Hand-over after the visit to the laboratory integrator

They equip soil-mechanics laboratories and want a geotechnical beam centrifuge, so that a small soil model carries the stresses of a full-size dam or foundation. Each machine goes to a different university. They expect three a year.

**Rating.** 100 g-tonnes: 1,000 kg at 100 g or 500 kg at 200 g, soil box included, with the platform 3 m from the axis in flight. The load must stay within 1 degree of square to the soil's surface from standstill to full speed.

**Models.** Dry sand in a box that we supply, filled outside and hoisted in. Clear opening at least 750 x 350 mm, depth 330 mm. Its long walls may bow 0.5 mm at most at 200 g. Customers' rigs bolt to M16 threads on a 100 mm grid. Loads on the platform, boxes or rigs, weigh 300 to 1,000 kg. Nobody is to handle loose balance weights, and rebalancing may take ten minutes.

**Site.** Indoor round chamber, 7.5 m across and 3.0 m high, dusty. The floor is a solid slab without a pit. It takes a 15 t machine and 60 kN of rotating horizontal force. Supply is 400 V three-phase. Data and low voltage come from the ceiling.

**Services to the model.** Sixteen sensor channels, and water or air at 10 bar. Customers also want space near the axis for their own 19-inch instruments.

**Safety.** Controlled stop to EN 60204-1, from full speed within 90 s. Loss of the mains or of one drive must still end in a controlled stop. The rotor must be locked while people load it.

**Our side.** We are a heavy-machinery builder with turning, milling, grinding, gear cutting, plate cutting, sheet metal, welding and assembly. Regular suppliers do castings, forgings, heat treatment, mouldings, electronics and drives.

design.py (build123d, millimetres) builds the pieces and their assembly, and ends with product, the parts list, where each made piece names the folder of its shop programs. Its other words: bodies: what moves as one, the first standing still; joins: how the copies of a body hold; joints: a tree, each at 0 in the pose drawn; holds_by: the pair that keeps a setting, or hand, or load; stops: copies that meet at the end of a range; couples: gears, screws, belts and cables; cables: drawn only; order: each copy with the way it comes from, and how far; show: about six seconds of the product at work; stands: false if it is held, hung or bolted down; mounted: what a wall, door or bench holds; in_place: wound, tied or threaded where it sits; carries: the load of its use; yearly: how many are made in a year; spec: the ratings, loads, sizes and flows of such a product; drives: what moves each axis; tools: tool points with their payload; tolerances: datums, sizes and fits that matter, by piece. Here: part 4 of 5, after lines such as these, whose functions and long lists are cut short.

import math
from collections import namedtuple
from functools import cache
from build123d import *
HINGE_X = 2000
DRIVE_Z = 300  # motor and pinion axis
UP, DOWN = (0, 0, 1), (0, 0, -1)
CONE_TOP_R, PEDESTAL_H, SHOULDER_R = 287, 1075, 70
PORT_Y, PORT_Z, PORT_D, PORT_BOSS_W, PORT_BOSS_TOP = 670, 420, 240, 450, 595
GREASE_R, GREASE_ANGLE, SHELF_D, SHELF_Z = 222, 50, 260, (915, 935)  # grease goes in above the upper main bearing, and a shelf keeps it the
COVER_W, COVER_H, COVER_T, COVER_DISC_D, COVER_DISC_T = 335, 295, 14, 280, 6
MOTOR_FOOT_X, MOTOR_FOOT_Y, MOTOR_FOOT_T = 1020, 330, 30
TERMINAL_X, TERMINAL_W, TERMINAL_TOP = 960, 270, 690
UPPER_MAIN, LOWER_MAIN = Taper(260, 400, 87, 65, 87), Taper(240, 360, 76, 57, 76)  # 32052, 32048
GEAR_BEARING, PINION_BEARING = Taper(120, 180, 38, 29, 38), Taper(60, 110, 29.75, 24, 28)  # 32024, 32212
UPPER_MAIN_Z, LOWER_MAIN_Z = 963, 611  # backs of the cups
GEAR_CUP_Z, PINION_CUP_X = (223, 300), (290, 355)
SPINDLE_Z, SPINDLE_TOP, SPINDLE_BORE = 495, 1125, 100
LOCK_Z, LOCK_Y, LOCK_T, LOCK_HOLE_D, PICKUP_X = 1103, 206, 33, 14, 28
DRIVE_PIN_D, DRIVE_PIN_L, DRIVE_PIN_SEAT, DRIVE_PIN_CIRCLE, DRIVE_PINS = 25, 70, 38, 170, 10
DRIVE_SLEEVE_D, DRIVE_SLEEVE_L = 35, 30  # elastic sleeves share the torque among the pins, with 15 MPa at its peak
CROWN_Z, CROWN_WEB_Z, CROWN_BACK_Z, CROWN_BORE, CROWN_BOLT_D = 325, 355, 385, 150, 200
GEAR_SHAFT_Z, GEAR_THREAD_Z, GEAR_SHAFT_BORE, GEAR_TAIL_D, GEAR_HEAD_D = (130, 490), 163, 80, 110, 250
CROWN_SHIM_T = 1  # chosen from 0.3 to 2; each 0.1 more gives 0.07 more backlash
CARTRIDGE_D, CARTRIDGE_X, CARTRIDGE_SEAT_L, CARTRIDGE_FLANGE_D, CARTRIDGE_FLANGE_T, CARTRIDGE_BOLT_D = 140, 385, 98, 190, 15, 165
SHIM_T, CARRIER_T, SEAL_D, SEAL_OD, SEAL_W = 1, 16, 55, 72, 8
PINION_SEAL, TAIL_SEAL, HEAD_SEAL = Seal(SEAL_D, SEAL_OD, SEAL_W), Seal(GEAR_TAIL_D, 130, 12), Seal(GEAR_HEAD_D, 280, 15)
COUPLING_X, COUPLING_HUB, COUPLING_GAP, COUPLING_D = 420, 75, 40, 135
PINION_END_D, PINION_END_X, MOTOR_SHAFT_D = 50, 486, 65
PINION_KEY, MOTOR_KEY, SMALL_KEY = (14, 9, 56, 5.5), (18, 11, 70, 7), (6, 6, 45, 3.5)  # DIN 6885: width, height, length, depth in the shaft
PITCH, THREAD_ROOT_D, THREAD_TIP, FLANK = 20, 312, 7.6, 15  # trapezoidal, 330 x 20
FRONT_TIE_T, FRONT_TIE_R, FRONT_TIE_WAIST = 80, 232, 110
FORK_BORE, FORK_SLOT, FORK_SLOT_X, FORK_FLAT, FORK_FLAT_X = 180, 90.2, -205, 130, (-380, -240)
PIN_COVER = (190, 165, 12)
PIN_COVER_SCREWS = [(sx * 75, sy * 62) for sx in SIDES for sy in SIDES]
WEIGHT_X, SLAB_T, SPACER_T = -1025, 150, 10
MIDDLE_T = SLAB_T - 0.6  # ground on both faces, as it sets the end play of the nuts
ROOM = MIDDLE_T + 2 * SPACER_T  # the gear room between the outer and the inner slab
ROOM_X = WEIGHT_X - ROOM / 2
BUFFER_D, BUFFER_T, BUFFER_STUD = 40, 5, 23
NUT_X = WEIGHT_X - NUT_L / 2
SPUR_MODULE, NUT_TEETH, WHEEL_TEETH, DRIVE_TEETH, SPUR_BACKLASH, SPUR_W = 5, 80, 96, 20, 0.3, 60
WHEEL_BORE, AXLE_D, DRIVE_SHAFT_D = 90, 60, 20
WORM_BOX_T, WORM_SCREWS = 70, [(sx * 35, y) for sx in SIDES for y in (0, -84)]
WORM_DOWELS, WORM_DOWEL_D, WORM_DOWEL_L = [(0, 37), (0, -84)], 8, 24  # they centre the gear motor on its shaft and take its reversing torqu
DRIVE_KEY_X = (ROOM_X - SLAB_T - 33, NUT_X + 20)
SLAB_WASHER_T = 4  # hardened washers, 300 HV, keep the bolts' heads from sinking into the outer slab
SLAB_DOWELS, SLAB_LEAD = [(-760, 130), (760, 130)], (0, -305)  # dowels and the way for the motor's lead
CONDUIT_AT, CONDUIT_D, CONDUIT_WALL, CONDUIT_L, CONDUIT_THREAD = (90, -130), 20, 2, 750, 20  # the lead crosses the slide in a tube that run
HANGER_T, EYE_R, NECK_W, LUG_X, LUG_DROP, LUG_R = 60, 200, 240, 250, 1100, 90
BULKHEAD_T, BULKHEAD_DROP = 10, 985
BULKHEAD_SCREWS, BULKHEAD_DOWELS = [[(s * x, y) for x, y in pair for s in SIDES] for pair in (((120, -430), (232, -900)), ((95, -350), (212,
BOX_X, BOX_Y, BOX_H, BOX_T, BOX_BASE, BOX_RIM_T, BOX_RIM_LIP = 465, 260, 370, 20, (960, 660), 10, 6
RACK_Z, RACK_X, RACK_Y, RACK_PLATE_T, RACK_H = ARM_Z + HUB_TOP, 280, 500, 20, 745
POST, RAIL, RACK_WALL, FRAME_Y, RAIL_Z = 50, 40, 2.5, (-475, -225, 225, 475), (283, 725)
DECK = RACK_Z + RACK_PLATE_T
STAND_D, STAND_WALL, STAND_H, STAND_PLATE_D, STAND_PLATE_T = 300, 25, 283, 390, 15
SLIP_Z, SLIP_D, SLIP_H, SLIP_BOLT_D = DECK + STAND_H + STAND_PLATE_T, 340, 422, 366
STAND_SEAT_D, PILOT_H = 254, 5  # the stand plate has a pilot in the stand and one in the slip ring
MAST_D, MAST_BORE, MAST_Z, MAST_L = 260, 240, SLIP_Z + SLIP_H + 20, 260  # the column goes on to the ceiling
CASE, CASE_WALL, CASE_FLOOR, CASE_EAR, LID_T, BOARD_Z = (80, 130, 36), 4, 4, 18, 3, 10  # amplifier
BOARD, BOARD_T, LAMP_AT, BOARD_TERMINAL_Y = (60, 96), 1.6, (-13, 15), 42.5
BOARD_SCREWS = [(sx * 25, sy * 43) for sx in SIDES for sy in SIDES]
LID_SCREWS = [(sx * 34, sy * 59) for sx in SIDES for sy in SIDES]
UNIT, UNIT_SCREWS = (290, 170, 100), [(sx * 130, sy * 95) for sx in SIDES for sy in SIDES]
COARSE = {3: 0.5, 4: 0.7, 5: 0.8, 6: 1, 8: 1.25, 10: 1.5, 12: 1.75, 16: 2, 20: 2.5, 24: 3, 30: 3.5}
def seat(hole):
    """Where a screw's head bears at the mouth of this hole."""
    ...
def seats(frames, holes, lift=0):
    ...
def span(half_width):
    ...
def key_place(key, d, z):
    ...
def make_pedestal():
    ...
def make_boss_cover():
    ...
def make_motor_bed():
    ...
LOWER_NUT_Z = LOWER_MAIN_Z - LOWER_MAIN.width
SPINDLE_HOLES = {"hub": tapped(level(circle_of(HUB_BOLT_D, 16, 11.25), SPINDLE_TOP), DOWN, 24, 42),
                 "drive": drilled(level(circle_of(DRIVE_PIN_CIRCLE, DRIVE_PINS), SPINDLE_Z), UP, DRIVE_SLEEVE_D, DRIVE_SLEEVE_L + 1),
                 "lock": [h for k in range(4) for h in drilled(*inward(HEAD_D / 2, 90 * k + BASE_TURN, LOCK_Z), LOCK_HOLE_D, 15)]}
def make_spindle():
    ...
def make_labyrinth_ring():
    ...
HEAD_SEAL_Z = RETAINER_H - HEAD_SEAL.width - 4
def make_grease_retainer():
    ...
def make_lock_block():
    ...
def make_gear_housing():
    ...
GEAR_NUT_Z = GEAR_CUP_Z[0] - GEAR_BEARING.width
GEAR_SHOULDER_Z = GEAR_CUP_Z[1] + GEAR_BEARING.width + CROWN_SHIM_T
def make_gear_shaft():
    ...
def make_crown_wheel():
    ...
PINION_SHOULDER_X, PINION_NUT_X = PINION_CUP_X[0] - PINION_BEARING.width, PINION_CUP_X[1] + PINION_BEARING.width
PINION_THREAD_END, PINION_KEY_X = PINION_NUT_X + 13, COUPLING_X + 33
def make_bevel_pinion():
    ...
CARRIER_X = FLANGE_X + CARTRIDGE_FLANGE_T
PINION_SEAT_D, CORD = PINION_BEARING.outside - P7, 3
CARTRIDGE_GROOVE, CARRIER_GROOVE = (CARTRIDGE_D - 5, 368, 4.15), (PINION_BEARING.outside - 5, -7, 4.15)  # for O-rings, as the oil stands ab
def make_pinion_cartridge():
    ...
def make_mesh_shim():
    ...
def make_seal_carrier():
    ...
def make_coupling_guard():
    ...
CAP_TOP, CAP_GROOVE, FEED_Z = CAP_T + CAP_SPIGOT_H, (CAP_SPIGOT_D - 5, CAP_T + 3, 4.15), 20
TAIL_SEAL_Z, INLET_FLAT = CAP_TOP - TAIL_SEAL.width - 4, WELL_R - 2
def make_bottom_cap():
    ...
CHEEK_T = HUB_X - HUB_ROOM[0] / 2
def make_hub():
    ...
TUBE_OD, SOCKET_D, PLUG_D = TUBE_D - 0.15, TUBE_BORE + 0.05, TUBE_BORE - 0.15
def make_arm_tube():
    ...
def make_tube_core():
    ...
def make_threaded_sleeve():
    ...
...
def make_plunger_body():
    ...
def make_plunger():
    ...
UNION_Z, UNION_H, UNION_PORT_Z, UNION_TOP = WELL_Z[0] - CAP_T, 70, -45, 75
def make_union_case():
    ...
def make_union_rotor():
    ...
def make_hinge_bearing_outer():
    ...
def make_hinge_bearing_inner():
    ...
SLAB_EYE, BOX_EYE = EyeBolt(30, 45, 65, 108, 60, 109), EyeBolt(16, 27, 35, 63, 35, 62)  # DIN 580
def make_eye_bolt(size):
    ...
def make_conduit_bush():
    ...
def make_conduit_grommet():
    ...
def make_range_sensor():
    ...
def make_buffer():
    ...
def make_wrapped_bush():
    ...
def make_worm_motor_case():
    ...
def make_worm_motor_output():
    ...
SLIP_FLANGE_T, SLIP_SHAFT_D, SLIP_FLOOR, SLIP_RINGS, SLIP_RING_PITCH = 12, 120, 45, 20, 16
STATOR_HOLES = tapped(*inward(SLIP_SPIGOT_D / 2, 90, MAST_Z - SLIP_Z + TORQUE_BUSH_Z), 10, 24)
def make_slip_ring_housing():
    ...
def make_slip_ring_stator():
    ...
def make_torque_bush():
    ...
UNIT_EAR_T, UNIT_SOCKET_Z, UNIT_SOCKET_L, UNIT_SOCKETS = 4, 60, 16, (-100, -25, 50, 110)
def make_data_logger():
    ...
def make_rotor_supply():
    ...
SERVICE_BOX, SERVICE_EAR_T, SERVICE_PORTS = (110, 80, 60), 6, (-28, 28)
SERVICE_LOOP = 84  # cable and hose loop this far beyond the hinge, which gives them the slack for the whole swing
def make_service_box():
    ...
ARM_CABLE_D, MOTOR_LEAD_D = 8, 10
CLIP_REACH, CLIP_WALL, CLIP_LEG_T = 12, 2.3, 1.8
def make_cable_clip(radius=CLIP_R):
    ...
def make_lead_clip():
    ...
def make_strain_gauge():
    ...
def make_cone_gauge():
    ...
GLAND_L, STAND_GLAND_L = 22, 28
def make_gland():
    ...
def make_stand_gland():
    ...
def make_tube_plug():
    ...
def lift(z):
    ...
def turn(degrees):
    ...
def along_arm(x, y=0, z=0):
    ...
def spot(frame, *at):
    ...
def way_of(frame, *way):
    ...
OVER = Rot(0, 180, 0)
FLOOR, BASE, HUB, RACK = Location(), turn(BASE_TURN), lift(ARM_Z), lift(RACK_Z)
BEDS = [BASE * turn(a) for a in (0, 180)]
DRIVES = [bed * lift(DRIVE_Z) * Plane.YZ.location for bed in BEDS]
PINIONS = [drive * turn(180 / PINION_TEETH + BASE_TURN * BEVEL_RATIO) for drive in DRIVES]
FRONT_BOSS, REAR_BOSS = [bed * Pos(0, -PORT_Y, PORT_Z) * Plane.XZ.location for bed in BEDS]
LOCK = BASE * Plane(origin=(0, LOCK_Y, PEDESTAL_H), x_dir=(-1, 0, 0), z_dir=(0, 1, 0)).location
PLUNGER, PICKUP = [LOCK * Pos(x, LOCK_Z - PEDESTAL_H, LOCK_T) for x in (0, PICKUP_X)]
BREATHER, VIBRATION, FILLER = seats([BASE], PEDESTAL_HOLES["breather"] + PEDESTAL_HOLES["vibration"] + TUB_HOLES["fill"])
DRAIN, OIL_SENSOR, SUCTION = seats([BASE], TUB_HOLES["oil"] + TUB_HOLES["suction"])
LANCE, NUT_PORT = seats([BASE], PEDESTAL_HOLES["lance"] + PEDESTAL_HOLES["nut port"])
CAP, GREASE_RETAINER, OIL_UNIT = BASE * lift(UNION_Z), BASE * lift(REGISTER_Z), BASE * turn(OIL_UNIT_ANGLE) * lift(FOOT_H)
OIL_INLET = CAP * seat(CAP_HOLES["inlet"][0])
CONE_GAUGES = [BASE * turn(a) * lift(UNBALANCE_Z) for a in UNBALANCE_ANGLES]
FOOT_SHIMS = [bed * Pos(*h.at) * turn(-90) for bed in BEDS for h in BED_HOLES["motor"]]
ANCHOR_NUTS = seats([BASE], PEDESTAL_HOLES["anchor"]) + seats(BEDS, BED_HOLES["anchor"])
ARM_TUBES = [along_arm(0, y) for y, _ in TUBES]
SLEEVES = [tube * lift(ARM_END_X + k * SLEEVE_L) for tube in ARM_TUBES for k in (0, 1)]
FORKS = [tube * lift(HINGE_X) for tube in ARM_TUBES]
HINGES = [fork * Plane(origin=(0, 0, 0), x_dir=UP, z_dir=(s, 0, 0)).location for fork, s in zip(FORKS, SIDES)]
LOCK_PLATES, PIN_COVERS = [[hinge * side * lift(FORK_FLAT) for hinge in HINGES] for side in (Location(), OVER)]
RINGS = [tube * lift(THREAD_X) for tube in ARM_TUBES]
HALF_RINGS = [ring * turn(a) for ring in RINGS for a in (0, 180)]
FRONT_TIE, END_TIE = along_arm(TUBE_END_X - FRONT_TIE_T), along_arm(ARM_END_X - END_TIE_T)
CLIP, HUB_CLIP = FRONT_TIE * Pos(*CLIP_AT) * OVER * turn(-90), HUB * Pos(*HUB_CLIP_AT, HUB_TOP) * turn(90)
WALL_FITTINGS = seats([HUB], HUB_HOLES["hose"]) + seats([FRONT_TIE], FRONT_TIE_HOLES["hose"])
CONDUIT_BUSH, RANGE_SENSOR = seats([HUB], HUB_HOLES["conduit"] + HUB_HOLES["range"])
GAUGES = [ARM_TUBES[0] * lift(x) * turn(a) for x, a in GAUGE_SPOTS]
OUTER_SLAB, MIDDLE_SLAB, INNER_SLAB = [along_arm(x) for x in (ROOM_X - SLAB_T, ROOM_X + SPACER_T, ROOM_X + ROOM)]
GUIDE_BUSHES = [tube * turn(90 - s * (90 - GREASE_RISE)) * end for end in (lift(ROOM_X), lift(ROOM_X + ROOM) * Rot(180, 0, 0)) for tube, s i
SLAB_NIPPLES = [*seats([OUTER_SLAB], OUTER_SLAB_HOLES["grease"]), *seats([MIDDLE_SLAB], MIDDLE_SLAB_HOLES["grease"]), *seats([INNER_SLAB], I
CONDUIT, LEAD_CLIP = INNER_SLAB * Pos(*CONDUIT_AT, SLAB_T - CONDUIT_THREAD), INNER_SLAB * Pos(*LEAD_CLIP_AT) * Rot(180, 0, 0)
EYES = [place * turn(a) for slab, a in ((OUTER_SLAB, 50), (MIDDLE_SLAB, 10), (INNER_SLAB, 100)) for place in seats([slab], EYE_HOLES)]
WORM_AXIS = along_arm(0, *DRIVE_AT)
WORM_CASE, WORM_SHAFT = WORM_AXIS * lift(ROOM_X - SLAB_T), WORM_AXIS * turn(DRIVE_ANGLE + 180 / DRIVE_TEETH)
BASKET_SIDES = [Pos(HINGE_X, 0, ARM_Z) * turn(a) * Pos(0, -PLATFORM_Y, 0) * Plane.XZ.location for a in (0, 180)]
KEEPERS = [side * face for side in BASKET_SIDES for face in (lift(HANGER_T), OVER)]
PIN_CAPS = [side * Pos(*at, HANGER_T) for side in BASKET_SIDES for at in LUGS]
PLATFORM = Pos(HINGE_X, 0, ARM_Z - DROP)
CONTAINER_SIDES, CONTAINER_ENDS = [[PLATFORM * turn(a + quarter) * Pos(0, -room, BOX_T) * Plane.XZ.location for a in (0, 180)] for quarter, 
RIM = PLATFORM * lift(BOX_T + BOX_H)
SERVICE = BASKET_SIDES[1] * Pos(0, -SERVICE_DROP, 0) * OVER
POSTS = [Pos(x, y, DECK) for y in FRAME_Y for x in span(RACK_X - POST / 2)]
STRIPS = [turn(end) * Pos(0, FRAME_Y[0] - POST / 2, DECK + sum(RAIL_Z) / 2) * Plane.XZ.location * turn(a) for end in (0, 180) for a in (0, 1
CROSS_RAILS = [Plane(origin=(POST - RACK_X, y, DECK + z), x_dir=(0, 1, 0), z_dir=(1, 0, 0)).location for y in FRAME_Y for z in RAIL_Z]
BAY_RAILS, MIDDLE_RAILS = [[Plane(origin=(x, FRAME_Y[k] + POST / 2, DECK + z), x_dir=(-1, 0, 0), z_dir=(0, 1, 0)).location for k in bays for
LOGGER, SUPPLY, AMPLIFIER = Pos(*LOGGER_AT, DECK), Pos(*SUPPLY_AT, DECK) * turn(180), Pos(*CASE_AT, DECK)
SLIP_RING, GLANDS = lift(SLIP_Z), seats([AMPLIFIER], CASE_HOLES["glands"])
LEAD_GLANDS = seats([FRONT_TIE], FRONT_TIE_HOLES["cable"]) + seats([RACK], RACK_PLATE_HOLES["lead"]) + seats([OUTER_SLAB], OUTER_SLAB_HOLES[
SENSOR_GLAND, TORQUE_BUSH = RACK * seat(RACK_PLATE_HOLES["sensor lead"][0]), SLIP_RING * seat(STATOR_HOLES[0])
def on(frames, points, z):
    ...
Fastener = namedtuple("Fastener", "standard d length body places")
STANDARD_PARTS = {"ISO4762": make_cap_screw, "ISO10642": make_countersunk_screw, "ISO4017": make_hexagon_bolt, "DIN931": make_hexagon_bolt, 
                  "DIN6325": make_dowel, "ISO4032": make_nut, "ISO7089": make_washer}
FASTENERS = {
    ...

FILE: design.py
    "Ring screw": Fastener("ISO4762", 20, 170, "arm", seats(RINGS, RING_HOLES["clamp"])),
    "Ring screw nut": Fastener("ISO4032", 20, 18, "arm", seats([ring * turn(180) for ring in RINGS], RING_HOLES["clamp"][::-1])),
    "Ring face screw": Fastener("ISO4762", 16, 70, "arm", seats(HALF_RINGS, RING_HOLES["hub"], -RING_COUNTERBORE[1])),
    "Tie set screw": Fastener("ISO4026", 16, 60, "arm", seats([FRONT_TIE], FRONT_TIE_HOLES["set"], TUBE_OD / 2 + 60 - FRONT_TIE_R)),
    "End tie screw": Fastener("ISO4762", 20, 100, "arm", seats([END_TIE], END_TIE_HOLES["bolts"])),
    "Pin cover screw": Fastener("ISO4762", 8, 25, "arm", on(PIN_COVERS + LOCK_PLATES, PIN_COVER_SCREWS, PIN_COVER[2])),
    "Pin lock screw": Fastener("ISO4762", 10, 25, "arm", on(LOCK_PLATES, PIN_LOCK_SCREWS, PIN_COVER[2])),
    "Clip screw": Fastener("ISO4762", 5, 12, "arm", [clip * lift(CLIP_LEG_T) for clip in (CLIP, HUB_CLIP)]),
    "Rack screw": Fastener("ISO4762", 16, 45, "arm", seats([RACK], RACK_PLATE_HOLES["hub"])),
    "Rack pin": Fastener("ISO2338", 10, 40, "arm", seats([RACK], RACK_PLATE_HOLES["hub dowels"], -40)),
    "Stand pin": Fastener("ISO2338", 10, 40, "arm", seats([RACK], RACK_PLATE_HOLES["stand dowels"], -40)),
    "Stand foot screw": Fastener("ISO4762", 10, 40, "arm", seats([RACK], RACK_PLATE_HOLES["stand"])),
    "Stand plate screw": Fastener("ISO4762", 10, 40, "arm", on([SLIP_RING], STAND_SCREWS, PILOT_H)),

    "Slip ring screw": Fastener("ISO4762", 8, 25, "arm", on([SLIP_RING], SLIP_SCREWS, SLIP_FLANGE_T)),
    "Unit screw, thread lock": Fastener("ISO4762", 6, 16, "arm", on([LOGGER, SUPPLY], UNIT_SCREWS, UNIT_EAR_T) + on([AMPLIFIER], CASE_SCREWS, CASE_FLOOR)),
    "Board screw": Fastener("ISO4762", 3, 6, "arm", on([AMPLIFIER], BOARD_SCREWS, BOARD_Z + BOARD_T)),
    "Lid screw": Fastener("ISO4762", 4, 10, "arm", on([AMPLIFIER], LID_SCREWS, CASE[2] + LID_T)),
    "Slab washer": Fastener("ISO7089", 24, SLAB_WASHER_T, "counterweight", seats([OUTER_SLAB], TIE_BOLT_HOLES)),
    "Slab bolt": Fastener("DIN931", 24, 360, "counterweight", seats([OUTER_SLAB], TIE_BOLT_HOLES, SLAB_WASHER_T)),
    "Slab pin": Fastener("ISO2338", 20, 60, "counterweight", on([MIDDLE_SLAB * lift(z) for z in (MIDDLE_T + SPACER_T / 2, -SPACER_T / 2)], SLAB_DOWELS, -30)),
    "Lead clip screw": Fastener("ISO4762", 5, 12, "counterweight", [LEAD_CLIP * lift(CLIP_LEG_T)]),
    "Worm motor screw": Fastener("ISO4762", 8, 90, "counterweight", seats([OUTER_SLAB], OUTER_SLAB_HOLES["motor"], WORM_BOX_T)),
    "Worm motor pin": Fastener("ISO2338", WORM_DOWEL_D, WORM_DOWEL_L, "counterweight", seats([OUTER_SLAB], OUTER_SLAB_HOLES["motor dowels"], -WORM_DOWEL_L / 2)),
    "Pinion set screw": Fastener("ISO4026", 6, 12, "worm output", seats([WORM_SHAFT * lift(NUT_X)], DRIVE_PINION_HOLES, (DRIVE_JOURNAL_D - DRIVE_HUB_D) / 2 + 12)),
    "Keeper screw": Fastener("ISO10642", 8, 30, "basket", seats(KEEPERS, KEEPER_HOLES)),
    "Pin cap screw": Fastener("ISO4762", 10, 25, "basket", on(PIN_CAPS, LUG_SCREWS, LUG_CAP_T)),
    "Bulkhead washer": Fastener("ISO7089", 20, 3, "basket", on(BASKET_SIDES, BULKHEAD_SCREWS, FAIRING_SEAT)),
    "Bulkhead screw, thread lock": Fastener("ISO4762", 20, 40, "basket", on(BASKET_SIDES, BULKHEAD_SCREWS, FAIRING_SEAT + 3)),
    "Bulkhead pin": Fastener("ISO2338", SHEAR_PIN_D, SHEAR_PIN_L, "basket", on(BASKET_SIDES, BULKHEAD_DOWELS, FAIRING_SEAT - SHEAR_PIN_L)),
    "Fairing pin": Fastener("ISO2338", SHEAR_PIN_D, SHEAR_PIN_L, "basket", seats(BASKET_SIDES, FAIRING_HOLES["dowels"], BULKHEAD_T - SHEAR_PIN_L)),
    "Fairing screw, thread lock": Fastener("ISO4762", 16, 35, "basket", seats(BASKET_SIDES, FAIRING_HOLES["rim"], BULKHEAD_T)),
    "Fairing top screw": Fastener("ISO4762", 16, 100, "basket", seats(BASKET_SIDES, FAIRING_HOLES["top"], FAIRING_SEAT)),
    "Service box screw": Fastener("ISO4762", 8, 20, "basket", seats(BASKET_SIDES[1:], HANGER_HOLES["service"], SERVICE_EAR_T)),
    "Seam screw": Fastener("ISO4762", 10, 80, "basket", seats(CONTAINER_SIDES, BOX_SIDE_HOLES["seam"])),
    "Container base screw": Fastener("ISO10642", 10, 40, "basket", seats([PLATFORM], BOX_BASE_HOLES)),
    "Rim screw": Fastener("ISO4762", 10, 30, "basket", on([RIM], RIM_SCREWS, BOX_RIM_T)),
    "Container screw": Fastener("ISO4762", 16, 50, "basket", on([PLATFORM], BOX_BOLTS, BOX_T)),
}


def fitted(name):
    part = FASTENERS[name]
    return [place * STANDARD_PARTS[part.standard](part.d, part.length) for place in part.places]


if __name__ == "__main__":
    assembly = Compound(children=[
        *[Pos(*spot(nut, 0, 0, 0)[:2], 0) * make_anchor() for nut in ANCHOR_NUTS],  # Anchor
        *[place * make_anchor_nut() for place in ANCHOR_NUTS],  # Anchor nut
        BASE * make_pedestal(),  # Pedestal-1
        FRONT_BOSS * make_boss_cover(),  # Boss cover-1
        REAR_BOSS * make_connection_box(),  # Connection box-1
        BREATHER * make_breather(),  # Breather-1
        BASE * turn(GREASE_ANGLE) * Pos(GREASE_R, 0, PEDESTAL_H) * make_grease_nipple(ANGLED_NIPPLE),  # Grease nipple-1
        VIBRATION * make_vibration_sensor(),  # Vibration sensor-1
        LANCE * make_grease_lance(),  # Grease lance-1
        GREASE_RETAINER * make_grease_retainer(),  # Grease retainer-1
        GREASE_RETAINER * lift(HEAD_SEAL_Z + HEAD_SEAL.width) * OVER * make_shaft_seal(HEAD_SEAL),  # Grease seal-1
        OIL_UNIT * make_oil_unit(),  # Oil unit-1
        *[place * make_cone_gauge() for place in CONE_GAUGES],  # Unbalance gauge
        lift(UPPER_MAIN_Z) * make_bearing_cup(UPPER_MAIN),  # Upper main bearing cup-1
        lift(UPPER_MAIN_Z) * make_bearing_cone(UPPER_MAIN),  # Upper main bearing cone-1
        lift(LOWER_MAIN_Z) * OVER * make_bearing_cup(LOWER_MAIN),  # Lower main bearing cup-1
        lift(LOWER_MAIN_Z) * OVER * make_bearing_cone(LOWER_MAIN),  # Lower main bearing cone-1
        lift(PEDESTAL_H) * make_labyrinth_ring(),  # Labyrinth ring-1
        FLOOR * make_spindle(),  # Spindle-1
        *[place * make_flat_ring(DRIVE_PIN_D + 0.1, DRIVE_SLEEVE_D, DRIVE_SLEEVE_L) for place in seats([FLOOR], SPINDLE_HOLES["drive"], -DRIVE_SLEEVE_L)],  # Drive sleeve
        lift(LOWER_NUT_Z - SPINDLE_NUT.width) * make_lock_nut(SPINDLE_NUT),  # Spindle nut-1
        LOCK * make_lock_block(),  # Lock block-1
        PLUNGER * make_plunger_body(),  # Plunger body-1
        PLUNGER * lift(PLUNGER_TRAVEL) * make_plunger(),  # Plunger-1
        PICKUP * make_speed_pickup(),  # Speed pickup-1
        BASE * make_gear_housing(),  # Gear housing-1
        *[place * make_bearing_cup(GEAR_BEARING) for place in (lift(GEAR_CUP_Z[0]) * OVER, lift(GEAR_CUP_Z[1]))],  # Gear bearing cup
        *[place * make_bearing_cone(GEAR_BEARING) for place in (lift(GEAR_CUP_Z[0]) * OVER, lift(GEAR_CUP_Z[1]))],  # Gear bearing cone
        FLOOR * make_gear_shaft(),  # Gear shaft-1
        lift(GEAR_SHOULDER_Z - CROWN_SHIM_T) * make_flat_ring(GEAR_BEARING.bore + 0.2, CROWN_BORE, CROWN_SHIM_T),  # Crown shim-1
        lift(GEAR_NUT_Z - GEAR_NUT.width) * make_lock_nut(GEAR_NUT),  # Gear shaft nut-1
        lift(DRIVE_Z) * make_crown_wheel(),  # Crown wheel-1
        CAP * make_bottom_cap(),  # Bottom cap-1
        CAP * lift(CAP_GROOVE[1] + CAP_GROOVE[2] / 2) * make_o_ring(CAP_GROOVE[0]),  # Cap O-ring-1
        CAP * lift(TAIL_SEAL_Z + TAIL_SEAL.width) * OVER * make_shaft_seal(TAIL_SEAL),  # Tail seal-1
        CAP * turn(90) * make_union_case(),  # Union case-1
        lift(UNION_Z) * make_union_rotor(),  # Union rotor-1
        *[place * make_drain_plug() for place in (DRAIN, NUT_PORT)],  # Drain plug
        OIL_SENSOR * make_oil_sensor(),  # Oil sensor-1
        *[place * make_hose_barb() for place in (FILLER, OIL_INLET)],  # Hose barb
        SUCTION * make_hose_barb(24, 19),  # Suction barb-1
        *[drive * lift(CARTRIDGE_X) * make_mesh_shim() for drive in DRIVES],  # Mesh shim
        *[drive * make_pinion_cartridge() for drive in DRIVES],  # Pinion cartridge
        *[drive * end * make_bearing_cup(PINION_BEARING) for drive in DRIVES for end in (lift(PINION_CUP_X[0]) * OVER, lift(PINION_CUP_X[1]))],  # Pinion bearing cup
        *[drive * end * make_bearing_cone(PINION_BEARING) for drive in DRIVES for end in (lift(PINION_CUP_X[0]) * OVER, lift(PINION_CUP_X[1]))],  # Pinion bearing cone
        *[pinion * make_bevel_pinion() for pinion in PINIONS],  # Bevel pinion
        *[pinion * lift(PINION_NUT_X + PINION_NUT.width) * OVER * make_lock_nut(PINION_NUT) for pinion in PINIONS],  # Pinion nut
        *[drive * lift(CARRIER_X) * make_seal_carrier() for drive in DRIVES],  # Seal carrier
        *[drive * lift(CARTRIDGE_GROOVE[1] + CARTRIDGE_GROOVE[2] / 2) * make_o_ring(CARTRIDGE_GROOVE[0]) for drive in DRIVES],  # Cartridge O-ring
        *[drive * lift(CARRIER_X + CARRIER_GROOVE[1] + CARRIER_GROOVE[2] / 2) * make_o_ring(CARRIER_GROOVE[0]) for drive in DRIVES],  # Carrier O-ring
        *[drive * lift(CARRIER_X) * make_coupling_guard() for drive in DRIVES],  # Coupling guard
        *[drive * lift(CARRIER_X + CARRIER_T - 3 - SEAL_W) * make_shaft_seal(PINION_SEAL) for drive in DRIVES],  # Shaft seal
        *[pinion * key_place(PINION_KEY, PINION_END_D, PINION_KEY_X) * make_key(PINION_KEY) for pinion in PINIONS],  # Pinion key
        *[pinion * lift(COUPLING_X) * make_pinion_coupling_hub() for pinion in PINIONS],  # Pinion coupling hub
        *[pinion * lift(COUPLING_X + COUPLING_HUB) * make_coupling_spider() for pinion in PINIONS],  # Coupling spider
        *[pinion * lift(MOTOR_SHAFT_X) * make_motor_coupling_hub() for pinion in PINIONS],  # Motor coupling hub
        *[pinion * key_place(MOTOR_KEY, MOTOR_SHAFT_D, MOTOR_KEY_X) * make_key(MOTOR_KEY) for pinion in PINIONS],  # Motor key
        *[drive * make_motor_stator() for drive in DRIVES],  # Motor stator
        *[pinion * make_motor_rotor() for pinion in PINIONS],  # Motor rotor
        *[bed * make_motor_bed() for bed in BEDS],  # Motor bed
        *[place * make_foot_shim() for place in FOOT_SHIMS],  # Foot shim
        HUB * make_hub(),  # Hub-1
        *[tube * make_arm_tube() for tube in ARM_TUBES],  # Arm tube
        *[tube * make_tube_core() for tube in ARM_TUBES],  # Tube core
        *[place * make_threaded_sleeve() for place in SLEEVES],  # Threaded sleeve
        *[place * make_retaining_half_ring() for place in HALF_RINGS],  # Retaining half ring
        *[place * make_fork() for place in FORKS],  # Fork
        FRONT_TIE * make_front_tie(),  # Front tie-1
        END_TIE * make_end_tie(),  # End tie-1
        *[place * lift(FORK_FLAT - HINGE_PIN_HALF) * make_hinge_pin() for place in HINGES],  # Hinge pin
        *[place * make_pin_cover() for place in PIN_COVERS],  # Pin cover
        *[place * make_pin_lock_plate() for place in LOCK_PLATES],  # Pin lock plate
        *[place * make_hinge_bearing_inner() for place in HINGES],  # Hinge bearing inner ring
        *[place * make_hinge_bearing_outer() for place in HINGES],  # Hinge bearing outer ring
        *[place * make_cable_clip() for place in (CLIP, HUB_CLIP)],  # Cable clip
        LEAD_CLIP * make_lead_clip(),  # Lead clip-1
        *[place * make_wall_fitting() for place in WALL_FITTINGS],  # Wall fitting
        *[place * make_stand_gland() for place in LEAD_GLANDS],  # Lead gland
        CONDUIT_BUSH * make_conduit_bush(),  # Conduit bush-1
        RANGE_SENSOR * make_range_sensor(),  # Position sensor-1
        *[place * make_strain_gauge() for place in GAUGES],  # Arm load gauge
        OUTER_SLAB * make_outer_slab(),  # Outer slab-1
        MIDDLE_SLAB * make_middle_slab(),  # Middle slab-1
        INNER_SLAB * make_inner_slab(),  # Inner slab-1
        *[MIDDLE_SLAB * lift(z) * make_slab_spacer() for z in (MIDDLE_T, -SPACER_T)],  # Slab spacer
        *[place * make_guide_bush() for place in GUIDE_BUSHES],  # Guide bush
        *[place * make_bush_bedding() for place in GUIDE_BUSHES],  # Bush bedding
        *[place * make_grease_nipple(SLAB_NIPPLE) for place in SLAB_NIPPLES],  # Slab nipple
        CONDUIT * make_lead_conduit(),  # Lead conduit-1
        CONDUIT * lift(CONDUIT_L) * make_conduit_grommet(),  # Conduit grommet-1
        *[place * make_eye_bolt(SLAB_EYE) for place in EYES],  # Lifting eye
        *[place * make_buffer() for place in seats([END_TIE], END_TIE_HOLES["buffers"]) + seats([INNER_SLAB], INNER_SLAB_HOLES["buffers"])],  # Buffer
        *[tube * lift(NUT_X) * make_ring_nut() for tube in ARM_TUBES],  # Ring nut
        along_arm(ROOM_X) * make_wheel_axle(),  # Wheel axle-1
        along_arm(NUT_X) * turn(180 / WHEEL_TEETH) * make_link_wheel(),  # Link wheel-1
        along_arm(NUT_X) * make_wheel_bush(),  # Wheel bush-1
        WORM_SHAFT * make_drive_shaft(),  # Drive shaft-1
        WORM_SHAFT * lift(NUT_X) * make_drive_pinion(),  # Drive pinion-1
        *[WORM_SHAFT * key_place(SMALL_KEY, DRIVE_SHAFT_D, x) * make_key(SMALL_KEY) for x in DRIVE_KEY_X],  # Drive key
        *[WORM_AXIS * lift(x) * make_wrapped_bush() for x in (ROOM_X - DRIVE_BUSH[1], ROOM_X + ROOM)],  # Drive shaft bush
        WORM_CASE * make_worm_motor_case(),  # Worm motor case-1
        WORM_SHAFT * lift(ROOM_X - SLAB_T) * make_worm_motor_output(),  # Worm motor output-1
        *[side * make_hanger() for side in BASKET_SIDES],  # Hanger
        *[place * make_keeper_ring() for place in KEEPERS],  # Keeper ring
        PLATFORM * make_platform(),  # Platform-1
        *[PLATFORM * Location((x, 0, LUG_Z), (90, 0, 0)) * make_platform_pin() for x in span(LUG_X)],  # Platform pin
        *[place * make_pin_cap() for place in PIN_CAPS],  # Pin cap
        *[side * lift(HANGER_T) * make_bulkhead() for side in BASKET_SIDES],  # Bulkhead
        *[side * make_fairing() for side in BASKET_SIDES],  # Fairing
        SERVICE * make_service_box(),  # Service box-1
        PLATFORM * make_container_base(),  # Container base-1
        *[place * make_container_side() for place in CONTAINER_SIDES],  # Container side
        *[place * make_container_end() for place in CONTAINER_ENDS],  # Container end
        RIM * make_container_rim(),  # Container rim-1
        *[RIM * Pos(x, y) * make_eye_bolt(BOX_EYE) for x in BOX_EYES for y in span(WALL_Y)],  # Container eye
        RACK * make_rack_plate(),  # Rack plate-1
        *[place * make_rack_post() for place in POSTS],  # Rack post
        *[place * make_cross_rail() for place in CROSS_RAILS],  # Cross rail
        *[place * make_bay_rail() for place in BAY_RAILS],  # Bay rail
        *[place * make_middle_rail() for place in MIDDLE_RAILS],  # Middle rail
        *[place * make_instrument_strip() for place in STRIPS],  # Instrument strip
        *[place * lift(RACK_H) * make_tube_plug() for place in POSTS],  # Post plug
        lift(DECK) * make_slip_ring_stand(),  # Slip ring stand-1
        lift(DECK + STAND_H) * make_stand_plate(),  # Stand plate-1
        SLIP_RING * make_slip_ring_housing(),  # Slip ring housing-1
        SLIP_RING * make_slip_ring_stator(),  # Slip ring stator-1
        lift(MAST_Z) * make_ceiling_column(),  # Ceiling column-1
        TORQUE_BUSH * make_torque_bush(),  # Torque bush-1
        LOGGER * make_data_logger(),  # Data logger-1
        SUPPLY * make_rotor_supply(),  # Rotor supply-1
        AMPLIFIER * make_amplifier_case(),  # Amplifier case-1
        AMPLIFIER * lift(BOARD_Z) * make_amplifier_board(),  # Amplifier board-1
        AMPLIFIER * lift(CASE[2]) * make_amplifier_lid(),  # Amplifier lid-1
        *[place * make_gland() for place in (*GLANDS, SENSOR_GLAND)],  # Cable gland
        *[place * make_stand_gland() for place in seats([lift(DECK)], STAND_HOLES["ports"])],  # Stand gland
        *fitted("Gearbox screw"),  # Gearbox screw
        *fitted("Gearbox pin"),  # Gearbox pin
        *fitted("Retainer screw, thread lock"),  # Retainer screw, thread lock
        *fitted("Oil unit screw"),  # Oil unit screw
        *fitted("Cartridge screw"),  # Cartridge screw
        *fitted("Guard screw, thread lock"),  # Guard screw, thread lock
        *fitted("Hub set screw"),  # Hub set screw
        *fitted("Bottom cap screw"),  # Bottom cap screw
        *fitted("Union screw"),  # Union screw
        *fitted("Motor flange screw"),  # Motor flange screw
        *fitted("Motor foot screw"),  # Motor foot screw
        *fitted("Boss screw"),  # Boss screw
        *fitted("Lock block screw"),  # Lock block screw
        *fitted("Column screw"),  # Column screw
        *fitted("Crown wheel screw"),  # Crown wheel screw
        *fitted("Drive pin"),  # Drive pin
        *fitted("Union pin"),  # Union pin
        *fitted("Hub bolt"),  # Hub bolt
        *fitted("Tube pin"),  # Tube pin
        *fitted("Sleeve pin"),  # Sleeve pin
        *fitted("Ring screw"),  # Ring screw
        *fitted("Ring screw nut"),  # Ring screw nut
        *fitted("Ring face screw"),  # Ring face screw
        *fitted("Tie set screw"),  # Tie set screw
        *fitted("End tie screw"),  # End tie screw
        *fitted("Pin cover screw"),  # Pin cover screw
        *fitted("Pin lock screw"),  # Pin lock screw
        *fitted("Clip screw"),  # Clip screw
        *fitted("Rack screw"),  # Rack screw
        *fitted("Rack pin"),  # Rack pin
        *fitted("Stand pin"),  # Stand pin
        *fitted("Stand foot screw"),  # Stand foot screw
        *fitted("Stand plate screw"),  # Stand plate screw
        *fitted("Slip ring screw"),  # Slip ring screw
        *fitted("Unit screw, thread lock"),  # Unit screw, thread lock
        *fitted("Board screw"),  # Board screw
        *fitted("Lid screw"),  # Lid screw
        *fitted("Slab bolt"),  # Slab bolt
        *fitted("Slab washer"),  # Slab washer
        *fitted("Slab pin"),  # Slab pin
        *fitted("Lead clip screw"),  # Lead clip screw
        *fitted("Worm motor screw"),  # Worm motor screw
        *fitted("Worm motor pin"),  # Worm motor pin
        *fitted("Pinion set screw"),  # Pinion set screw
        *fitted("Keeper screw"),  # Keeper screw
        *fitted("Pin cap screw"),  # Pin cap screw
        *fitted("Bulkhead screw, thread lock"),  # Bulkhead screw, thread lock
        *fitted("Bulkhead washer"),  # Bulkhead washer
        *fitted("Bulkhead pin"),  # Bulkhead pin
        *fitted("Fairing pin"),  # Fairing pin
        *fitted("Fairing screw, thread lock"),  # Fairing screw, thread lock
        *fitted("Fairing top screw"),  # Fairing top screw
        *fitted("Service box screw"),  # Service box screw
        *fitted("Seam screw"),  # Seam screw
        *fitted("Container base screw"),  # Container base screw
        *fitted("Rim screw"),  # Rim screw
        *fitted("Container screw"),  # Container screw
    ])


# ---------------------------------------------------------------- the product
def copies(name, count, first=1):
    return [f"{name}-{k}" for k in range(first, first + count)]


def each(*names):
    """Copies from names: "Hub" is its only one, ("Fork", 2) both."""
    return [c for name in names for c in (copies(name, 1) if isinstance(name, str) else copies(*name))]


def fasteners_of(body):
    return each(*[(name, len(part.places)) for name, part in FASTENERS.items() if part.body == body])


def standard_name(part):
    return {"ISO2338": f"ISO2338 {part.d}x{part.length}", "ISO4032": f"ISO4032 M{part.d}", "ISO7089": f"ISO7089 M{part.d}"}.get(part.standard, f"{part.standard} M{part.d}x{part.length}")


def made(material, finish, *names, **more):
    return {name: {"folder": name.lower().replace(" ", "_"), "material": material, "finish": finish, **more} for name in names}


def bought(name, material, finish, grams, *threads, **more):
    return {"bought": name, "material": material, "finish": finish, "grams": grams, **({"threads": list(threads)} if threads else {}), **more}


def thread(d, pitch, z0, z1, male=True):
    return {"male": male, "d": d, "pitch": pitch, "from": [0, 0, z0], "to": [0, 0, z1]}


def tapped_threads(holes, length):
    return [{"male": False, "d": h.tap, "pitch": h.pitch, "from": list(h.at), "to": spot(seat(h), 0, 0, -length)} for h in holes]


def taper_bearing(piece, number, size, cup_grams, cone_grams):
    name = f"taper roller bearing {number}, {size.bore} x {size.outside} x {size.width}"
    return {f"{piece} {part}": bought(name, "bearing steel 100Cr6", "ground steel", grams) for part, grams in (("cup", cup_grams), ("cone", cone_grams))}


def lock_nut(size, grams):
    return bought(f"slotted lock nut M{size.d}x{size.pitch} with locking insert", "steel C45", "blackened steel", grams, thread(size.d, size.pitch, 0, size.width, male=False))


def parallel_key(size, grams):
    return bought(f"parallel key DIN6885 A {size[0]} x {size[1]} x {size[2]}, steel C45", "steel C45", "bright steel", grams)


def put(names, way, travel, **more):
    return {"put": [names] if isinstance(names, str) else names, "from": list(way), "travel": travel, **more}


def group(name, *steps):
    return {"group": name, "steps": [{"put": [steps[0]]} if isinstance(steps[0], str) else steps[0], *steps[1:]]}


def drive_in(name, first=1, count=None):
    """One step for each direction from which these fasteners go in."""
    part, ways = FASTENERS[name], {}
    for k, place in list(enumerate(part.places, 1))[first - 1:first - 1 + (count or len(part.places))]:
        ways.setdefault(tuple(way_of(place)), []).append(f"{name}-{k}")
    return [put(names, way, part.length + 10) for way, names in ways.items()]


def one_by_one(name):
    return [put(copy, step["from"], step["travel"]) for step in drive_in(name) for copy in step["put"]]


def from_the_side(name, run_in, side):
    """Screws that are brought in from side(position) and then go run_in along their axis."""
    return [{"put": [f"{name}-{k}"], "path": [[run_in * v for v in way_of(place)], side(place.position)]} for k, place in enumerate(FASTENERS[name].places, 1)]


def back(way):
    return [-v for v in way]


def run(body, frame, *points):
    """Points (x, y, z) of a cable on one body, with its direction after them where it leaves a gland or passes a hole."""
    return [[body, spot(frame, *p[:3]), way_of(frame, *p[3:]) if p[3:] else None] for p in points]

def cable(d, *runs, finish="black rubber"):
    points = [p for part in runs for p in part]
    for before, here, after in zip(points, points[1:], points[2:]):
        here[2] = here[2] or [round(v, 3) for v in ((Vector(here[1]) - Vector(before[1])).normalized() + (Vector(after[1]) - Vector(here[1])).normalized()).normalized()]
    return {"d": d, "finish": finish, "through": points}


BLACK, BLUE, OCHRE, WHITE, BRIGHT, BARE = "#17161a paint", "#8187a3 paint", "#a98a48 paint", "#e4e2e0 paint", "bright steel", "aluminium"
OUT, IN, NEAR, FAR = (1, 0, 0), (-1, 0, 0), (0, -1, 0), (0, 1, 0)
OUTWARD, FRONT = [way_of(drive) for drive in DRIVES], way_of(FRONT_BOSS)
DRIVE_NAMES = ("right motor", "left motor")
NUT_RATIO = 360 / PITCH
MOTOR = "induction servo motor 400 V 75 kW 1500 rpm, 477 N m, flange and feet, with encoder and thermistors"
WORM_MOTOR = "self-locking worm gear motor 24 V 400 W 20 rpm, 100 N m, hollow shaft 20, with encoder and crank square"
INDEX_PLUNGER, UNION = "index plunger M20x1.5, pin 12, travel 12, with rest position and position switch 24 V", "rotary union, one passage of 12 mm, 10 bar, flanged"
HINGE_BEARING, SLIP_UNIT = "maintenance-free spherical plain bearing GE140 UK-2RS, hard chrome on PTFE fabric, sealed, 140 x 210 x 90", "slip ring, 4 rings 24 V 30 A and 16 signal rings, 300 rpm"


def drive_steps(k):
    """Cartridge and motor of one side, each built aside."""
    n, out = k + 1, OUTWARD[k]
    return [group(f"pinion {n}", f"Bevel pinion-{n}", put(f"Pinion bearing cone-{2 * n - 1}", out, 240)),
            group(f"carrier {n}", f"Seal carrier-{n}", put(f"Shaft seal-{n}", back(out), 30), put(f"Carrier O-ring-{n}", back(out), 15)),
            group(f"cartridge {n}", f"Pinion cartridge-{n}", put(f"Pinion bearing cup-{2 * n - 1}", back(out), 40), put(f"Pinion bearing cup-{2 * n}", out, 60), put(f"@pinion {n}", back(out), 240),
                  put(f"Pinion bearing cone-{2 * n}", out, 140), put(f"Pinion nut-{n}", out, 110), put(f"@carrier {n}", out, 100), put(f"Mesh shim-{n}", back(out), 210),
                  put(f"Cartridge O-ring-{n}", back(out), 200)),
            group(f"motor {n}", {"put": [f"Motor stator-{n}", f"Motor rotor-{n}"]}, put(f"Motor key-{n}", way_of(PINIONS[k], *OUT), 20), put(f"Motor coupling hub-{n}", back(out), 90),
                  *drive_in("Hub set screw", n, 1))]


def tube_steps(k):
    n = k + 1
    return [group(f"tube {n}", f"Arm tube-{n}", put(f"Tube core-{n}", IN, 300), put(f"Fork-{n}", OUT, 130), *drive_in("Tube pin", 48 * k + 1, 48)),
            group(f"hanger {n}", f"Hanger-{n}", put([f"Hinge bearing outer ring-{n}", f"Hinge bearing inner ring-{n}"], NEAR, 100),
                  *[put(f"Keeper ring-{j + 1}", way_of(KEEPERS[j]), 40) for j in (2 * k, 2 * k + 1)], *drive_in("Keeper screw", 8 * k + 1, 8))]


def rack_steps():
    """The rack is welded frame by frame, from the near side."""
    steps = []
    for k in range(len(FRAME_Y)):
        if k:
            steps.append(put(copies(*(("Bay rail", 4), ("Middle rail", 4), ("Bay rail", 4, 5))[k - 1]), FAR, 60))
        steps += [put(f"Rack post-{2 * k + 1}", IN, 80), put(copies("Cross rail", 2, 2 * k + 1), OUT, 520), put(f"Rack post-{2 * k + 2}", OUT, 80)]
    return steps


def rack_welds():
    welds = [[post, "Rack plate-1", "weld"] for post in copies("Rack post", len(POSTS))]
    welds += [[f"Cross rail-{2 * k + j}", f"Rack post-{2 * k + i}", "weld"] for k in range(4) for j in (1, 2) for i in (1, 2)]
    for name, first, bay in (("Bay rail", 1, 0), ("Middle rail", 1, 1), ("Bay rail", 5, 2)):
        welds += [[f"{name}-{first + j}", f"Rack post-{2 * (bay + i) + j // 2 + 1}", "weld"] for j in range(4) for i in (0, 1)]
    welds += [[f"Instrument strip-{k}", f"Rack post-{post}", "weld"] for k, post in enumerate((2, 1, 7, 8), 1)]
    return welds


def motor_cables(k):
    s, height = 1 - 2 * k, GLAND_HEIGHT - DRIVE_Z
    (power_z, power_y), (signal_z, signal_y) = JUNCTION_POWER, JUNCTION_ENCODER
    return [cable(34, run("base", DRIVES[k], (s * (TERMINAL_Y + 26), height, TERMINAL_X + 50, s, 0, 0)),
                  run("base", BASE, (s * 1000, 300, 490), (s * 880, 520, 370), (s * 480, 770, 430), (s * (JUNCTION_W / 2 + 26), PORT_Y + power_y, PORT_Z + power_z, -s, 0, 0))),
            cable(10, run("base", DRIVES[k], (s * (TERMINAL_Y + 22), height, TERMINAL_X - 60, s, 0, 0)),
                  run("base", BASE, (s * 920, 240, 520), (s * 820, 440, 340), (s * 460, 750, 365), (s * (JUNCTION_W / 2 + 22), PORT_Y + signal_y, PORT_Z + signal_z, -s, 0, 0))),
            cable(8, run("base", DRIVES[k], (-s * (TERMINAL_Y + 22), height, TERMINAL_X - 15, -s, 0, 0), (-s * 190, 230, TERMINAL_X - 10), (-s * 254, 0, TERMINAL_X), (-s * 295, -140, TERMINAL_X + 5),
                         (-s * 310, FOOT_LEVEL + MOTOR_FOOT_T, MOTOR_FOOT_X - 48, 0, -1, 0)))]


def sensor_cable(x, start, *over):
    return cable(5, start, run("base", BASE, *over), run("base", REAR_BOSS, (x, COVER_H / 2 + 15, 60, 0, -1, 0)))


def socket(unit, k, way):
    return run("arm", unit, (UNIT_SOCKETS[k], UNIT[1] / 2 + UNIT_SOCKET_L, UNIT_SOCKET_Z, 0, way, 0))


def end_socket(unit):
    return run("arm", unit, (UNIT[0] / 2 + UNIT_SOCKET_L, 0, UNIT_SOCKET_Z, 1, 0, 0))


def slip_lead(s):
    return run("arm", FLOOR, (s * 78, 0, SLIP_Z + 2, *DOWN), (s * 120, 0, DECK + STAND_PORT_Z, s, 0, 0), (s * (STAND_D / 2 + STAND_GLAND_L), 0, DECK + STAND_PORT_Z, s, 0, 0))


def board_terminal(side, way):
    return run("arm", AMPLIFIER, (0, side * (BOARD_TERMINAL_Y + 3), BOARD_Z + BOARD_T + 4, 0, way, 0))


def into_basket(y, port):
    """From the front tie, in a loop past the hinge's axis and down to the service box."""
    return run("arm", HUB, (HINGE_X - 200, y + 70, 60)) + run("basket", HUB, (HINGE_X + SERVICE_LOOP, y + 190, -150)) + run("basket", SERVICE, (port, SERVICE_BOX[1] / 2 + 18, 35, 0, -1, 0))


def junction_gland(s, at):
    return run("base", BASE, (s * (JUNCTION_W / 2 + 22), PORT_Y + at[1], PORT_Z + at[0], -s, 0, 0))


def oil_port(x):
    return run("base", OIL_UNIT, (x, -OIL_BLOCK_Y - OIL_PORT_L, OIL_PORT_Z, 0, 1, 0))


product = {
    "name": "Geotechnical beam centrifuge",
    "yearly": 3,
    "pieces": {
        **made("ductile iron", BLACK, "Pedestal"),
        **made("ductile iron", BLUE, "Hub"),
        **made("cast iron", "dark grey paint", "Gear housing"),
        **made("mild steel S235", BLACK, "Motor bed", "Outer slab", "Middle slab", "Slab spacer", "Pin cap"),
        **made("mild steel S235", BLACK, "Inner slab", threads=tapped_threads(INNER_SLAB_HOLES["lead"], CONDUIT_THREAD)),
        **made("mild steel S235", "blackened steel", "Labyrinth ring", "Lock block", "Seal carrier", "Bottom cap"),
        **made("mild steel S235", OCHRE, "Rack plate", "Rack post", "Cross rail", "Bay rail", "Middle rail", "Instrument strip"),
        **made("structural steel S355", BLUE, "Front tie", "End tie"),
        **made("structural steel S355", BRIGHT, "Retaining half ring"),
        **made("steel C45", BRIGHT, "Pinion cartridge", "Link wheel", "Wheel axle", "Drive pinion", "Keeper ring"),
        **made("steel C45", BRIGHT, "Gear shaft", threads=[thread(GEAR_NUT.d, GEAR_NUT.pitch, GEAR_THREAD_Z, GEAR_NUT_Z)]),
        **made("case-hardening steel 16MnCr5", "ground steel", "Crown wheel"),
        **made("case-hardening steel 16MnCr5", "ground steel", "Bevel pinion", threads=[thread(PINION_NUT.d, PINION_NUT.pitch, PINION_NUT_X, PINION_THREAD_END)]),
        **made("alloy steel 42CrMo4", "blackened steel", "Spindle", threads=[thread(SPINDLE_NUT.d, SPINDLE_NUT.pitch, SPINDLE_Z, LOWER_NUT_Z)]),
        **made("alloy steel 42CrMo4", BRIGHT, "Arm tube", "Tube core", "Threaded sleeve", "Fork", "Hinge pin", "Platform pin", "Drive shaft"),
        **made("alloy steel 42CrMo4", "#4a4040 paint", "Hanger"),
        **made("stainless steel 304", "stainless steel", "Mesh shim", "Pin cover", "Pin lock plate"),
        **made("stainless steel 304", "stainless steel", "Lead conduit", threads=[thread(CONDUIT_D, 1.5, 0, CONDUIT_THREAD)]),
        **made("phosphor bronze", "bronze", "Guide bush", "Ring nut", "Wheel bush"),
        **made("aluminium 7075-T6", BLACK, "Platform"),
        **made("aluminium A356", WHITE, "Fairing"),
        **made("aluminium 6061-T6", BLACK, "Bulkhead"),
        **made("aluminium 6061-T6", "#3a3539 paint", "Boss cover"),
        **made("aluminium 6061-T6", BARE, "Container base", "Container side", "Container end", "Container rim", "Slip ring stand", "Stand plate", "Ceiling column", "Coupling guard", "Grease retainer"),
        **made("aluminium 6061-T6", BLACK, "Amplifier case", "Amplifier lid"),
        **made("FR4", "green plastic", "Amplifier board"),
        **{name: {"bought": standard_name(part)} for name, part in FASTENERS.items()},
        "Tube pin": bought("hardened dowel pin 20 m6 x 60, steel, DIN 6325", "bearing steel 100Cr6", "ground steel", 147),
        "Drive pin": bought("hardened dowel pin 25 m6 x 70, steel, DIN 6325", "bearing steel 100Cr6", "ground steel", 267),
        "Drive sleeve": bought("pin coupling sleeve 25 x 35 x 30, polyurethane 64 Shore D", "TPU", "#3f7d4e plastic", 17),
        "Crown shim": bought("shim ring DIN 988, 120 x 150 x 1", "steel", BRIGHT, 50),
        "Foot shim": bought("slotted machine shims 75 x 75, slot 21, a pack of 3 mm", "stainless steel", "stainless steel", 109),
        "Bush bedding": bought("epoxy chocking resin, poured", "epoxy resin", "#c2622a plastic", 490),
        "Slab bolt": bought("hexagon bolt DIN931 M24x360, class 10.9", "steel", "blackened steel", 1400, thread(24, COARSE[24], -287, -360)),
        "Pin cover screw": {"bought": standard_name(FASTENERS["Pin cover screw"]), "finish": "stainless steel"},
        **taper_bearing("Upper main bearing", 32052, UPPER_MAIN, 12500, 25500),
        **taper_bearing("Lower main bearing", 32048, LOWER_MAIN, 9000, 18000),
        **taper_bearing("Gear bearing", 32024, GEAR_BEARING, 1100, 2200),
        **taper_bearing("Pinion bearing", 32212, PINION_BEARING, 380, 770),
        "Spindle nut": lock_nut(SPINDLE_NUT, 6000),
        "Gear shaft nut": lock_nut(GEAR_NUT, 1080),
        "Pinion nut": lock_nut(PINION_NUT, 170),
        "Pinion key": parallel_key(PINION_KEY, 52),
        "Motor key": parallel_key(MOTOR_KEY, 102),
        "Drive key": parallel_key(SMALL_KEY, 12),
        "Anchor": bought("bonded anchor rod M30, class 8.8, above the floor", "steel", "zinc steel", 540, thread(ANCHOR_D, COARSE[ANCHOR_D], 0, ANCHOR_H)),
        "Anchor nut": bought("collar nut M30, class 10", "steel", "zinc steel", 340, thread(ANCHOR_D, COARSE[ANCHOR_D], 0, ANCHOR_NUT_H, male=False)),
        "Shaft seal": bought("rotary shaft seal 55 x 72 x 8, type A, nbr", "rubber NBR", "black rubber", 25),
        "Tail seal": bought("rotary shaft seal 110 x 130 x 12, type A, nbr", "rubber NBR", "black rubber", 85),
        "Grease seal": bought("rotary shaft seal 250 x 280 x 15, type A, nbr", "rubber NBR", "black rubber", 330),
        **{name: {"bought": f"ORING {groove[0]}x{CORD}", "material": "rubber NBR"} for name, groove in (("Cartridge O-ring", CARTRIDGE_GROOVE), ("Carrier O-ring", CARRIER_GROOVE), ("Cap O-ring", CAP_GROOVE))},
        "Pinion coupling hub": bought("jaw coupling hub, size 65, bore 50 with keyway", "steel", "blackened steel", 6600),
        "Motor coupling hub": bought("jaw coupling hub, size 65, bore 65 with keyway and set screw thread", "steel", "blackened steel", 5800, *tapped_threads(MOTOR_HUB_HOLES, 25)),
        "Coupling spider": bought("jaw coupling spider, size 65, 98 Shore A, 940 N m", "TPU", "#b3261e plastic", 250),
        "Motor stator": bought(MOTOR, "steel", BLACK, 440000),
        "Motor rotor": bought(MOTOR, "steel", BRIGHT, 170000),
        "Connection box": bought("connection box 400 V 2 x 250 A with earth stud, glands and three keyed sockets", "aluminium", BLACK, 11000),
        "Breather": bought("filler breather M24x1.5 with hose tail", "steel", "zinc steel", 300, thread(24, 1.5, 0, -16)),
        "Grease nipple": bought("grease nipple M10x1, DIN 71412 C, 90 degrees", "zinc steel", "zinc steel", 14.2, thread(ANGLED_NIPPLE.d, 1, -NIPPLE_DEEP, 0)),
        "Slab nipple": bought("grease nipple M16x1.5, DIN 71412 A, straight", "zinc steel", "zinc steel", 17, thread(SLAB_NIPPLE.d, 1.5, -NIPPLE_DEEP, 0)),
        "Grease lance": bought("grease nipple on an extension tube 16 x 335, M12x1.5", "zinc steel", "zinc steel", 500, thread(12, 1.5, 0, -14)),
        "Oil unit": bought("oil pump 400 V 370 W, 12 l/min, with filter, water cooler for 4 kW of heat, check valve and flow switch", "aluminium", BLACK, 16000),
        "Suction barb": bought("hose tail M24x1.5 with captive seal, for a bore of 19", "brass", "brass", 95, thread(24, 1.5, 0, -12)),
        "Wall fitting": bought("bulkhead hose union M24x1.5, bore 12, 100 bar", "stainless steel", "stainless steel", 270, thread(24, 1.5, 0, -22)),
        "Hose barb": bought("hose tail M16x1.5 with captive seal, for a bore of 13", "brass", "brass", 50, thread(16, 1.5, 0, -12)),
        "Drain plug": bought("screw plug M20x1.5 with captive seal, hexagon head 19", "steel", "zinc steel", 67, thread(20, 1.5, 0, -14)),
        "Oil sensor": bought("oil level and temperature sensor M20x1.5, 24 V, with captive seal", "stainless steel", "stainless steel", 220, thread(20, 1.5, 0, -14)),
        "Vibration sensor": bought("vibration sensor 24 V, 4 to 20 mA, stud M8", "stainless steel", "stainless steel", 100, thread(8, 1.25, 0, -10)),
        "Speed pickup": bought("inductive sensor M12x1, 24 V, range 4 mm, with lock nut", "brass", "nickel", 40, thread(12, 1, 0, -LOCK_T)),
        "Position sensor": bought("laser distance sensor M18x1, 24 V, 40 to 1000 mm within 1 mm, 4 to 20 mA and two limit outputs, with lock nut", "brass", "nickel", 70, thread(18, 1, 0, -CHEEK_T)),
        "Plunger body": bought(INDEX_PLUNGER, "zinc steel", "zinc steel", 66, thread(20, 1.5, -1, -LOCK_T)),
        "Plunger": bought(INDEX_PLUNGER, "steel pin, blackened, with a pa6 knob", "black", 66),
        "Union case": bought(UNION, "aluminium", BARE, 2000),
        "Union rotor": bought(UNION, "stainless steel", "stainless steel", 2500),
        "Hinge bearing outer ring": bought(HINGE_BEARING, "bearing steel 100Cr6", "blackened steel", 5700),
        "Hinge bearing inner ring": bought(HINGE_BEARING, "bearing steel 100Cr6", "ground steel", 5500),
        "Lifting eye": bought("eye bolt DIN580 M30, 3200 kg, steel C15E, zinc-plated", "forged steel C15E", "zinc steel", 1493, thread(30, 3.5, -SLAB_EYE.length, 0)),
        "Container eye": bought("eye bolt DIN580 M16, 700 kg, steel C15E, zinc-plated", "forged steel C15E", "zinc steel", 273, thread(16, 2, -BOX_EYE.length, 0)),
        "Buffer": bought("rubber stop 40 x 5 with stud M8", "rubber", "black rubber", 35, thread(8, COARSE[8], 0, -BUFFER_STUD)),
        "Drive shaft bush": bought("wrapped composite bush 20 x 23 x 25", "mild steel strip with sintered bronze and PTFE lining", "tin-plated steel", 19),
        "Worm motor case": bought(WORM_MOTOR, "aluminium", "#4b4646 paint", 6500),
        "Worm motor output": bought(WORM_MOTOR, "steel", BRIGHT, 730),
        "Slip ring housing": bought(SLIP_UNIT, "aluminium", BARE, 22000),
        "Slip ring stator": bought(SLIP_UNIT, "aluminium", BARE, 26000, *tapped_threads(STATOR_HOLES, 24)),
        "Torque bush": bought("torque arm bush 10 x 40 x 22, rubber bonded to a steel sleeve", "rubber NR", "black rubber", 50),
        "Data logger": bought("data acquisition unit 24 V 60 W, 24 channels, Ethernet", "aluminium", BLACK, 6700),
        "Rotor supply": bought("fused distributor 24 V 30 A with driver for a brushed motor of 25 A and inputs for encoder and position sensor", "aluminium", BLACK, 5000),
        "Service box": bought("service box with sensor socket and self-sealing fluid coupler, 100 bar", "aluminium", BLACK, 900),
        "Cable clip": bought(f"one-screw cable clamp, steel, for {ARM_CABLE_D} mm", "zinc steel", "zinc steel", 6),
        "Lead clip": bought(f"one-screw cable clamp, steel, for {MOTOR_LEAD_D} mm", "zinc steel", "zinc steel", 6),
        "Unbalance gauge": bought("strain gauge bridge with amplifier 24 V, 4 to 20 mA for 100 microstrain, potted, with lead", "epoxy", "black plastic", 40),
        "Arm load gauge": bought("tension strain gauge bridge 350 ohm, potted, with lead", "epoxy", "#9c6068 plastic", 8),
        "Cable gland": {"bought": "GLAND M12"},
        **{name: bought("cable gland M20x1.5, for 7 to 13 mm", "PA6", "black plastic", 11, thread(20, 1.5, 0, -9)) for name in ("Stand gland", "Lead gland")},
        "Conduit bush": bought("male conduit bush M25x1.5, nylon", "PA6", "black plastic", 5, thread(25, 1.5, 0, -15)),
        "Conduit grommet": bought("push-in end grommet for a bore of 16 and a cable of 10", "rubber CR", "black rubber", 4),
        "Post plug": bought("tube end plug or cap, plug for tube 50 x 50 x 1-2.5", "polyethylene", "#a98a48 plastic", 14),
    },
    "bodies": {
        "base": ["Pedestal-1"],
        "arm": each("Spindle", "Spindle nut", "Upper main bearing cone", "Lower main bearing cone", "Gear shaft", "Gear shaft nut", "Crown wheel", "Crown shim", ("Drive sleeve", DRIVE_PINS), ("Gear bearing cone", 2), "Union rotor", "Hub", ("Arm tube", 2), ("Tube core", 2),
                    ("Threaded sleeve", 4), ("Retaining half ring", 4), ("Fork", 2), "Front tie", "End tie", ("Buffer", 2), ("Hinge pin", 2), ("Pin cover", 2), ("Pin lock plate", 2), ("Hinge bearing inner ring", 2),
                    ("Cable clip", 2), ("Wall fitting", 2), ("Lead gland", 3), "Conduit bush", "Position sensor", ("Arm load gauge", 2),
                    "Rack plate", ("Rack post", 8), ("Cross rail", 8), ("Bay rail", 8), ("Middle rail", 4), ("Instrument strip", 4), ("Post plug", 8), "Slip ring stand", "Stand plate", "Slip ring housing", "Data logger", "Rotor supply",
                    "Amplifier case", "Amplifier board", "Amplifier lid", ("Cable gland", 3), ("Stand gland", 2)) + fasteners_of("arm"),
        "basket": each(("Hanger", 2), ("Hinge bearing outer ring", 2), ("Keeper ring", 4), "Platform", ("Platform pin", 2), ("Pin cap", 4), ("Bulkhead", 2), ("Fairing", 2), "Service box",
                       "Container base", ("Container side", 2), ("Container end", 2), "Container rim", ("Container eye", 4)) + fasteners_of("basket"),
        "counterweight": each("Outer slab", "Middle slab", "Inner slab", ("Slab spacer", 2), ("Guide bush", 4), ("Lifting eye", 6), ("Buffer", 2, 3), "Wheel axle", ("Drive shaft bush", 2), "Worm motor case",
                              ("Bush bedding", 4), ("Slab nipple", len(SLAB_NIPPLES)), "Lead conduit", "Conduit grommet", "Lead clip", ("Lead gland", 1, 4)) + fasteners_of("counterweight"),
        "near nut": ["Ring nut-1"],
        "far nut": ["Ring nut-2"],
        "link wheel": each("Link wheel", "Wheel bush"),
        "worm output": each("Drive shaft", "Drive pinion", ("Drive key", 2), "Worm motor output") + fasteners_of("worm output"),
        **{name: [f"{piece}-{n}" for piece in ("Bevel pinion", "Pinion nut", "Pinion key", "Pinion coupling hub", "Coupling spider", "Motor coupling hub", "Motor key", "Hub set screw", "Motor rotor")] + copies("Pinion bearing cone", 2, 2 * n - 1)
           for n, name in enumerate(DRIVE_NAMES, 1)},
        "plunger": ["Plunger-1"],
    },
    "joins": [
        # Shaft seals, wrapped bushes, elastic sleeves and plugs are sold oversize and drawn as fitted
        *[[a, b, "press"] for a, b in (("Upper main bearing cup-1", "Pedestal-1"), ("Lower main bearing cup-1", "Pedestal-1"), ("Labyrinth ring-1", "Pedestal-1"), ("Upper main bearing cone-1", "Spindle-1"),
                                       ("Lower main bearing cone-1", "Spindle-1"), ("Union pin-1", "Gear shaft-1"), ("Wheel bush-1", "Link wheel-1"), ("Wheel axle-1", "Inner slab-1"),
                                       ("Drive shaft bush-1", "Outer slab-1"), ("Drive shaft bush-2", "Inner slab-1"), ("Tail seal-1", "Bottom cap-1"), ("Grease seal-1", "Grease retainer-1"),
                                       ("Gearbox pin-1", "Pedestal-1"), ("Torque bush-1", "Ceiling column-1"), ("Conduit grommet-1", "Lead conduit-1"))],
        *[[f"{a}-{n}", b.format(n), "press"] for n in (1, 2) for a, b in (("Gear bearing cup", "Gear housing-1"), ("Gear bearing cone", "Gear shaft-1"), ("Shaft seal", "Seal carrier-{}"), ("Pinion coupling hub", "Bevel pinion-{}"),
                                                                         ("Hinge bearing outer ring", "Hanger-{}"))],
        *[[f"Pinion bearing {ring}-{k + 1}", f"{seat_piece}-{k // 2 + 1}", "press"] for k in range(4) for ring, seat_piece in (("cup", "Pinion cartridge"), ("cone", "Bevel pinion"))],
        *[[copy, holder, "press"] for name, count, holder in (("Drive pin", DRIVE_PINS, "Gear shaft-1"), ("Drive sleeve", DRIVE_PINS, "Spindle-1"), ("Rack pin", 2, "Hub-1"), ("Stand pin", 2, "Rack plate-1"),
                                                             ("Worm motor pin", 2, "Outer slab-1")) for copy in copies(name, count)],
        *[[f"{pin}-{k + 1}", f"{holder}-{k // 4 + 1}", "press"] for pin, holder in (("Bulkhead pin", "Hanger"), ("Fairing pin", "Fairing")) for k in range(8)],
        *[[f"Tube pin-{k + 1}", f"{piece}-{k // 48 + 1}", "press"] for k in range(96) for piece in ("Arm tube", "Fork" if k % 48 >= 24 else "Tube core")],
        *[[f"Sleeve pin-{n}", f"Threaded sleeve-{n}", "press"] for n in range(1, 5)],
        *[[pin, "Middle slab-1", "press"] for pin in copies("Slab pin", 4)],
        *[[f"Bush bedding-{k + 1}", other, "glue"] for k in range(4) for other in (f"Guide bush-{k + 1}", ("Outer slab-1", "Inner slab-1")[k // 2])],
        *[[f"Post plug-{n}", f"Rack post-{n}", "press"] for n in range(1, 9)],
        *[[gauge, carrier, "glue"] for name, carrier in (("Arm load gauge", "Arm tube-1"), ("Unbalance gauge", "Pedestal-1")) for gauge in copies(name, 2)],
        *rack_welds(),
    ],
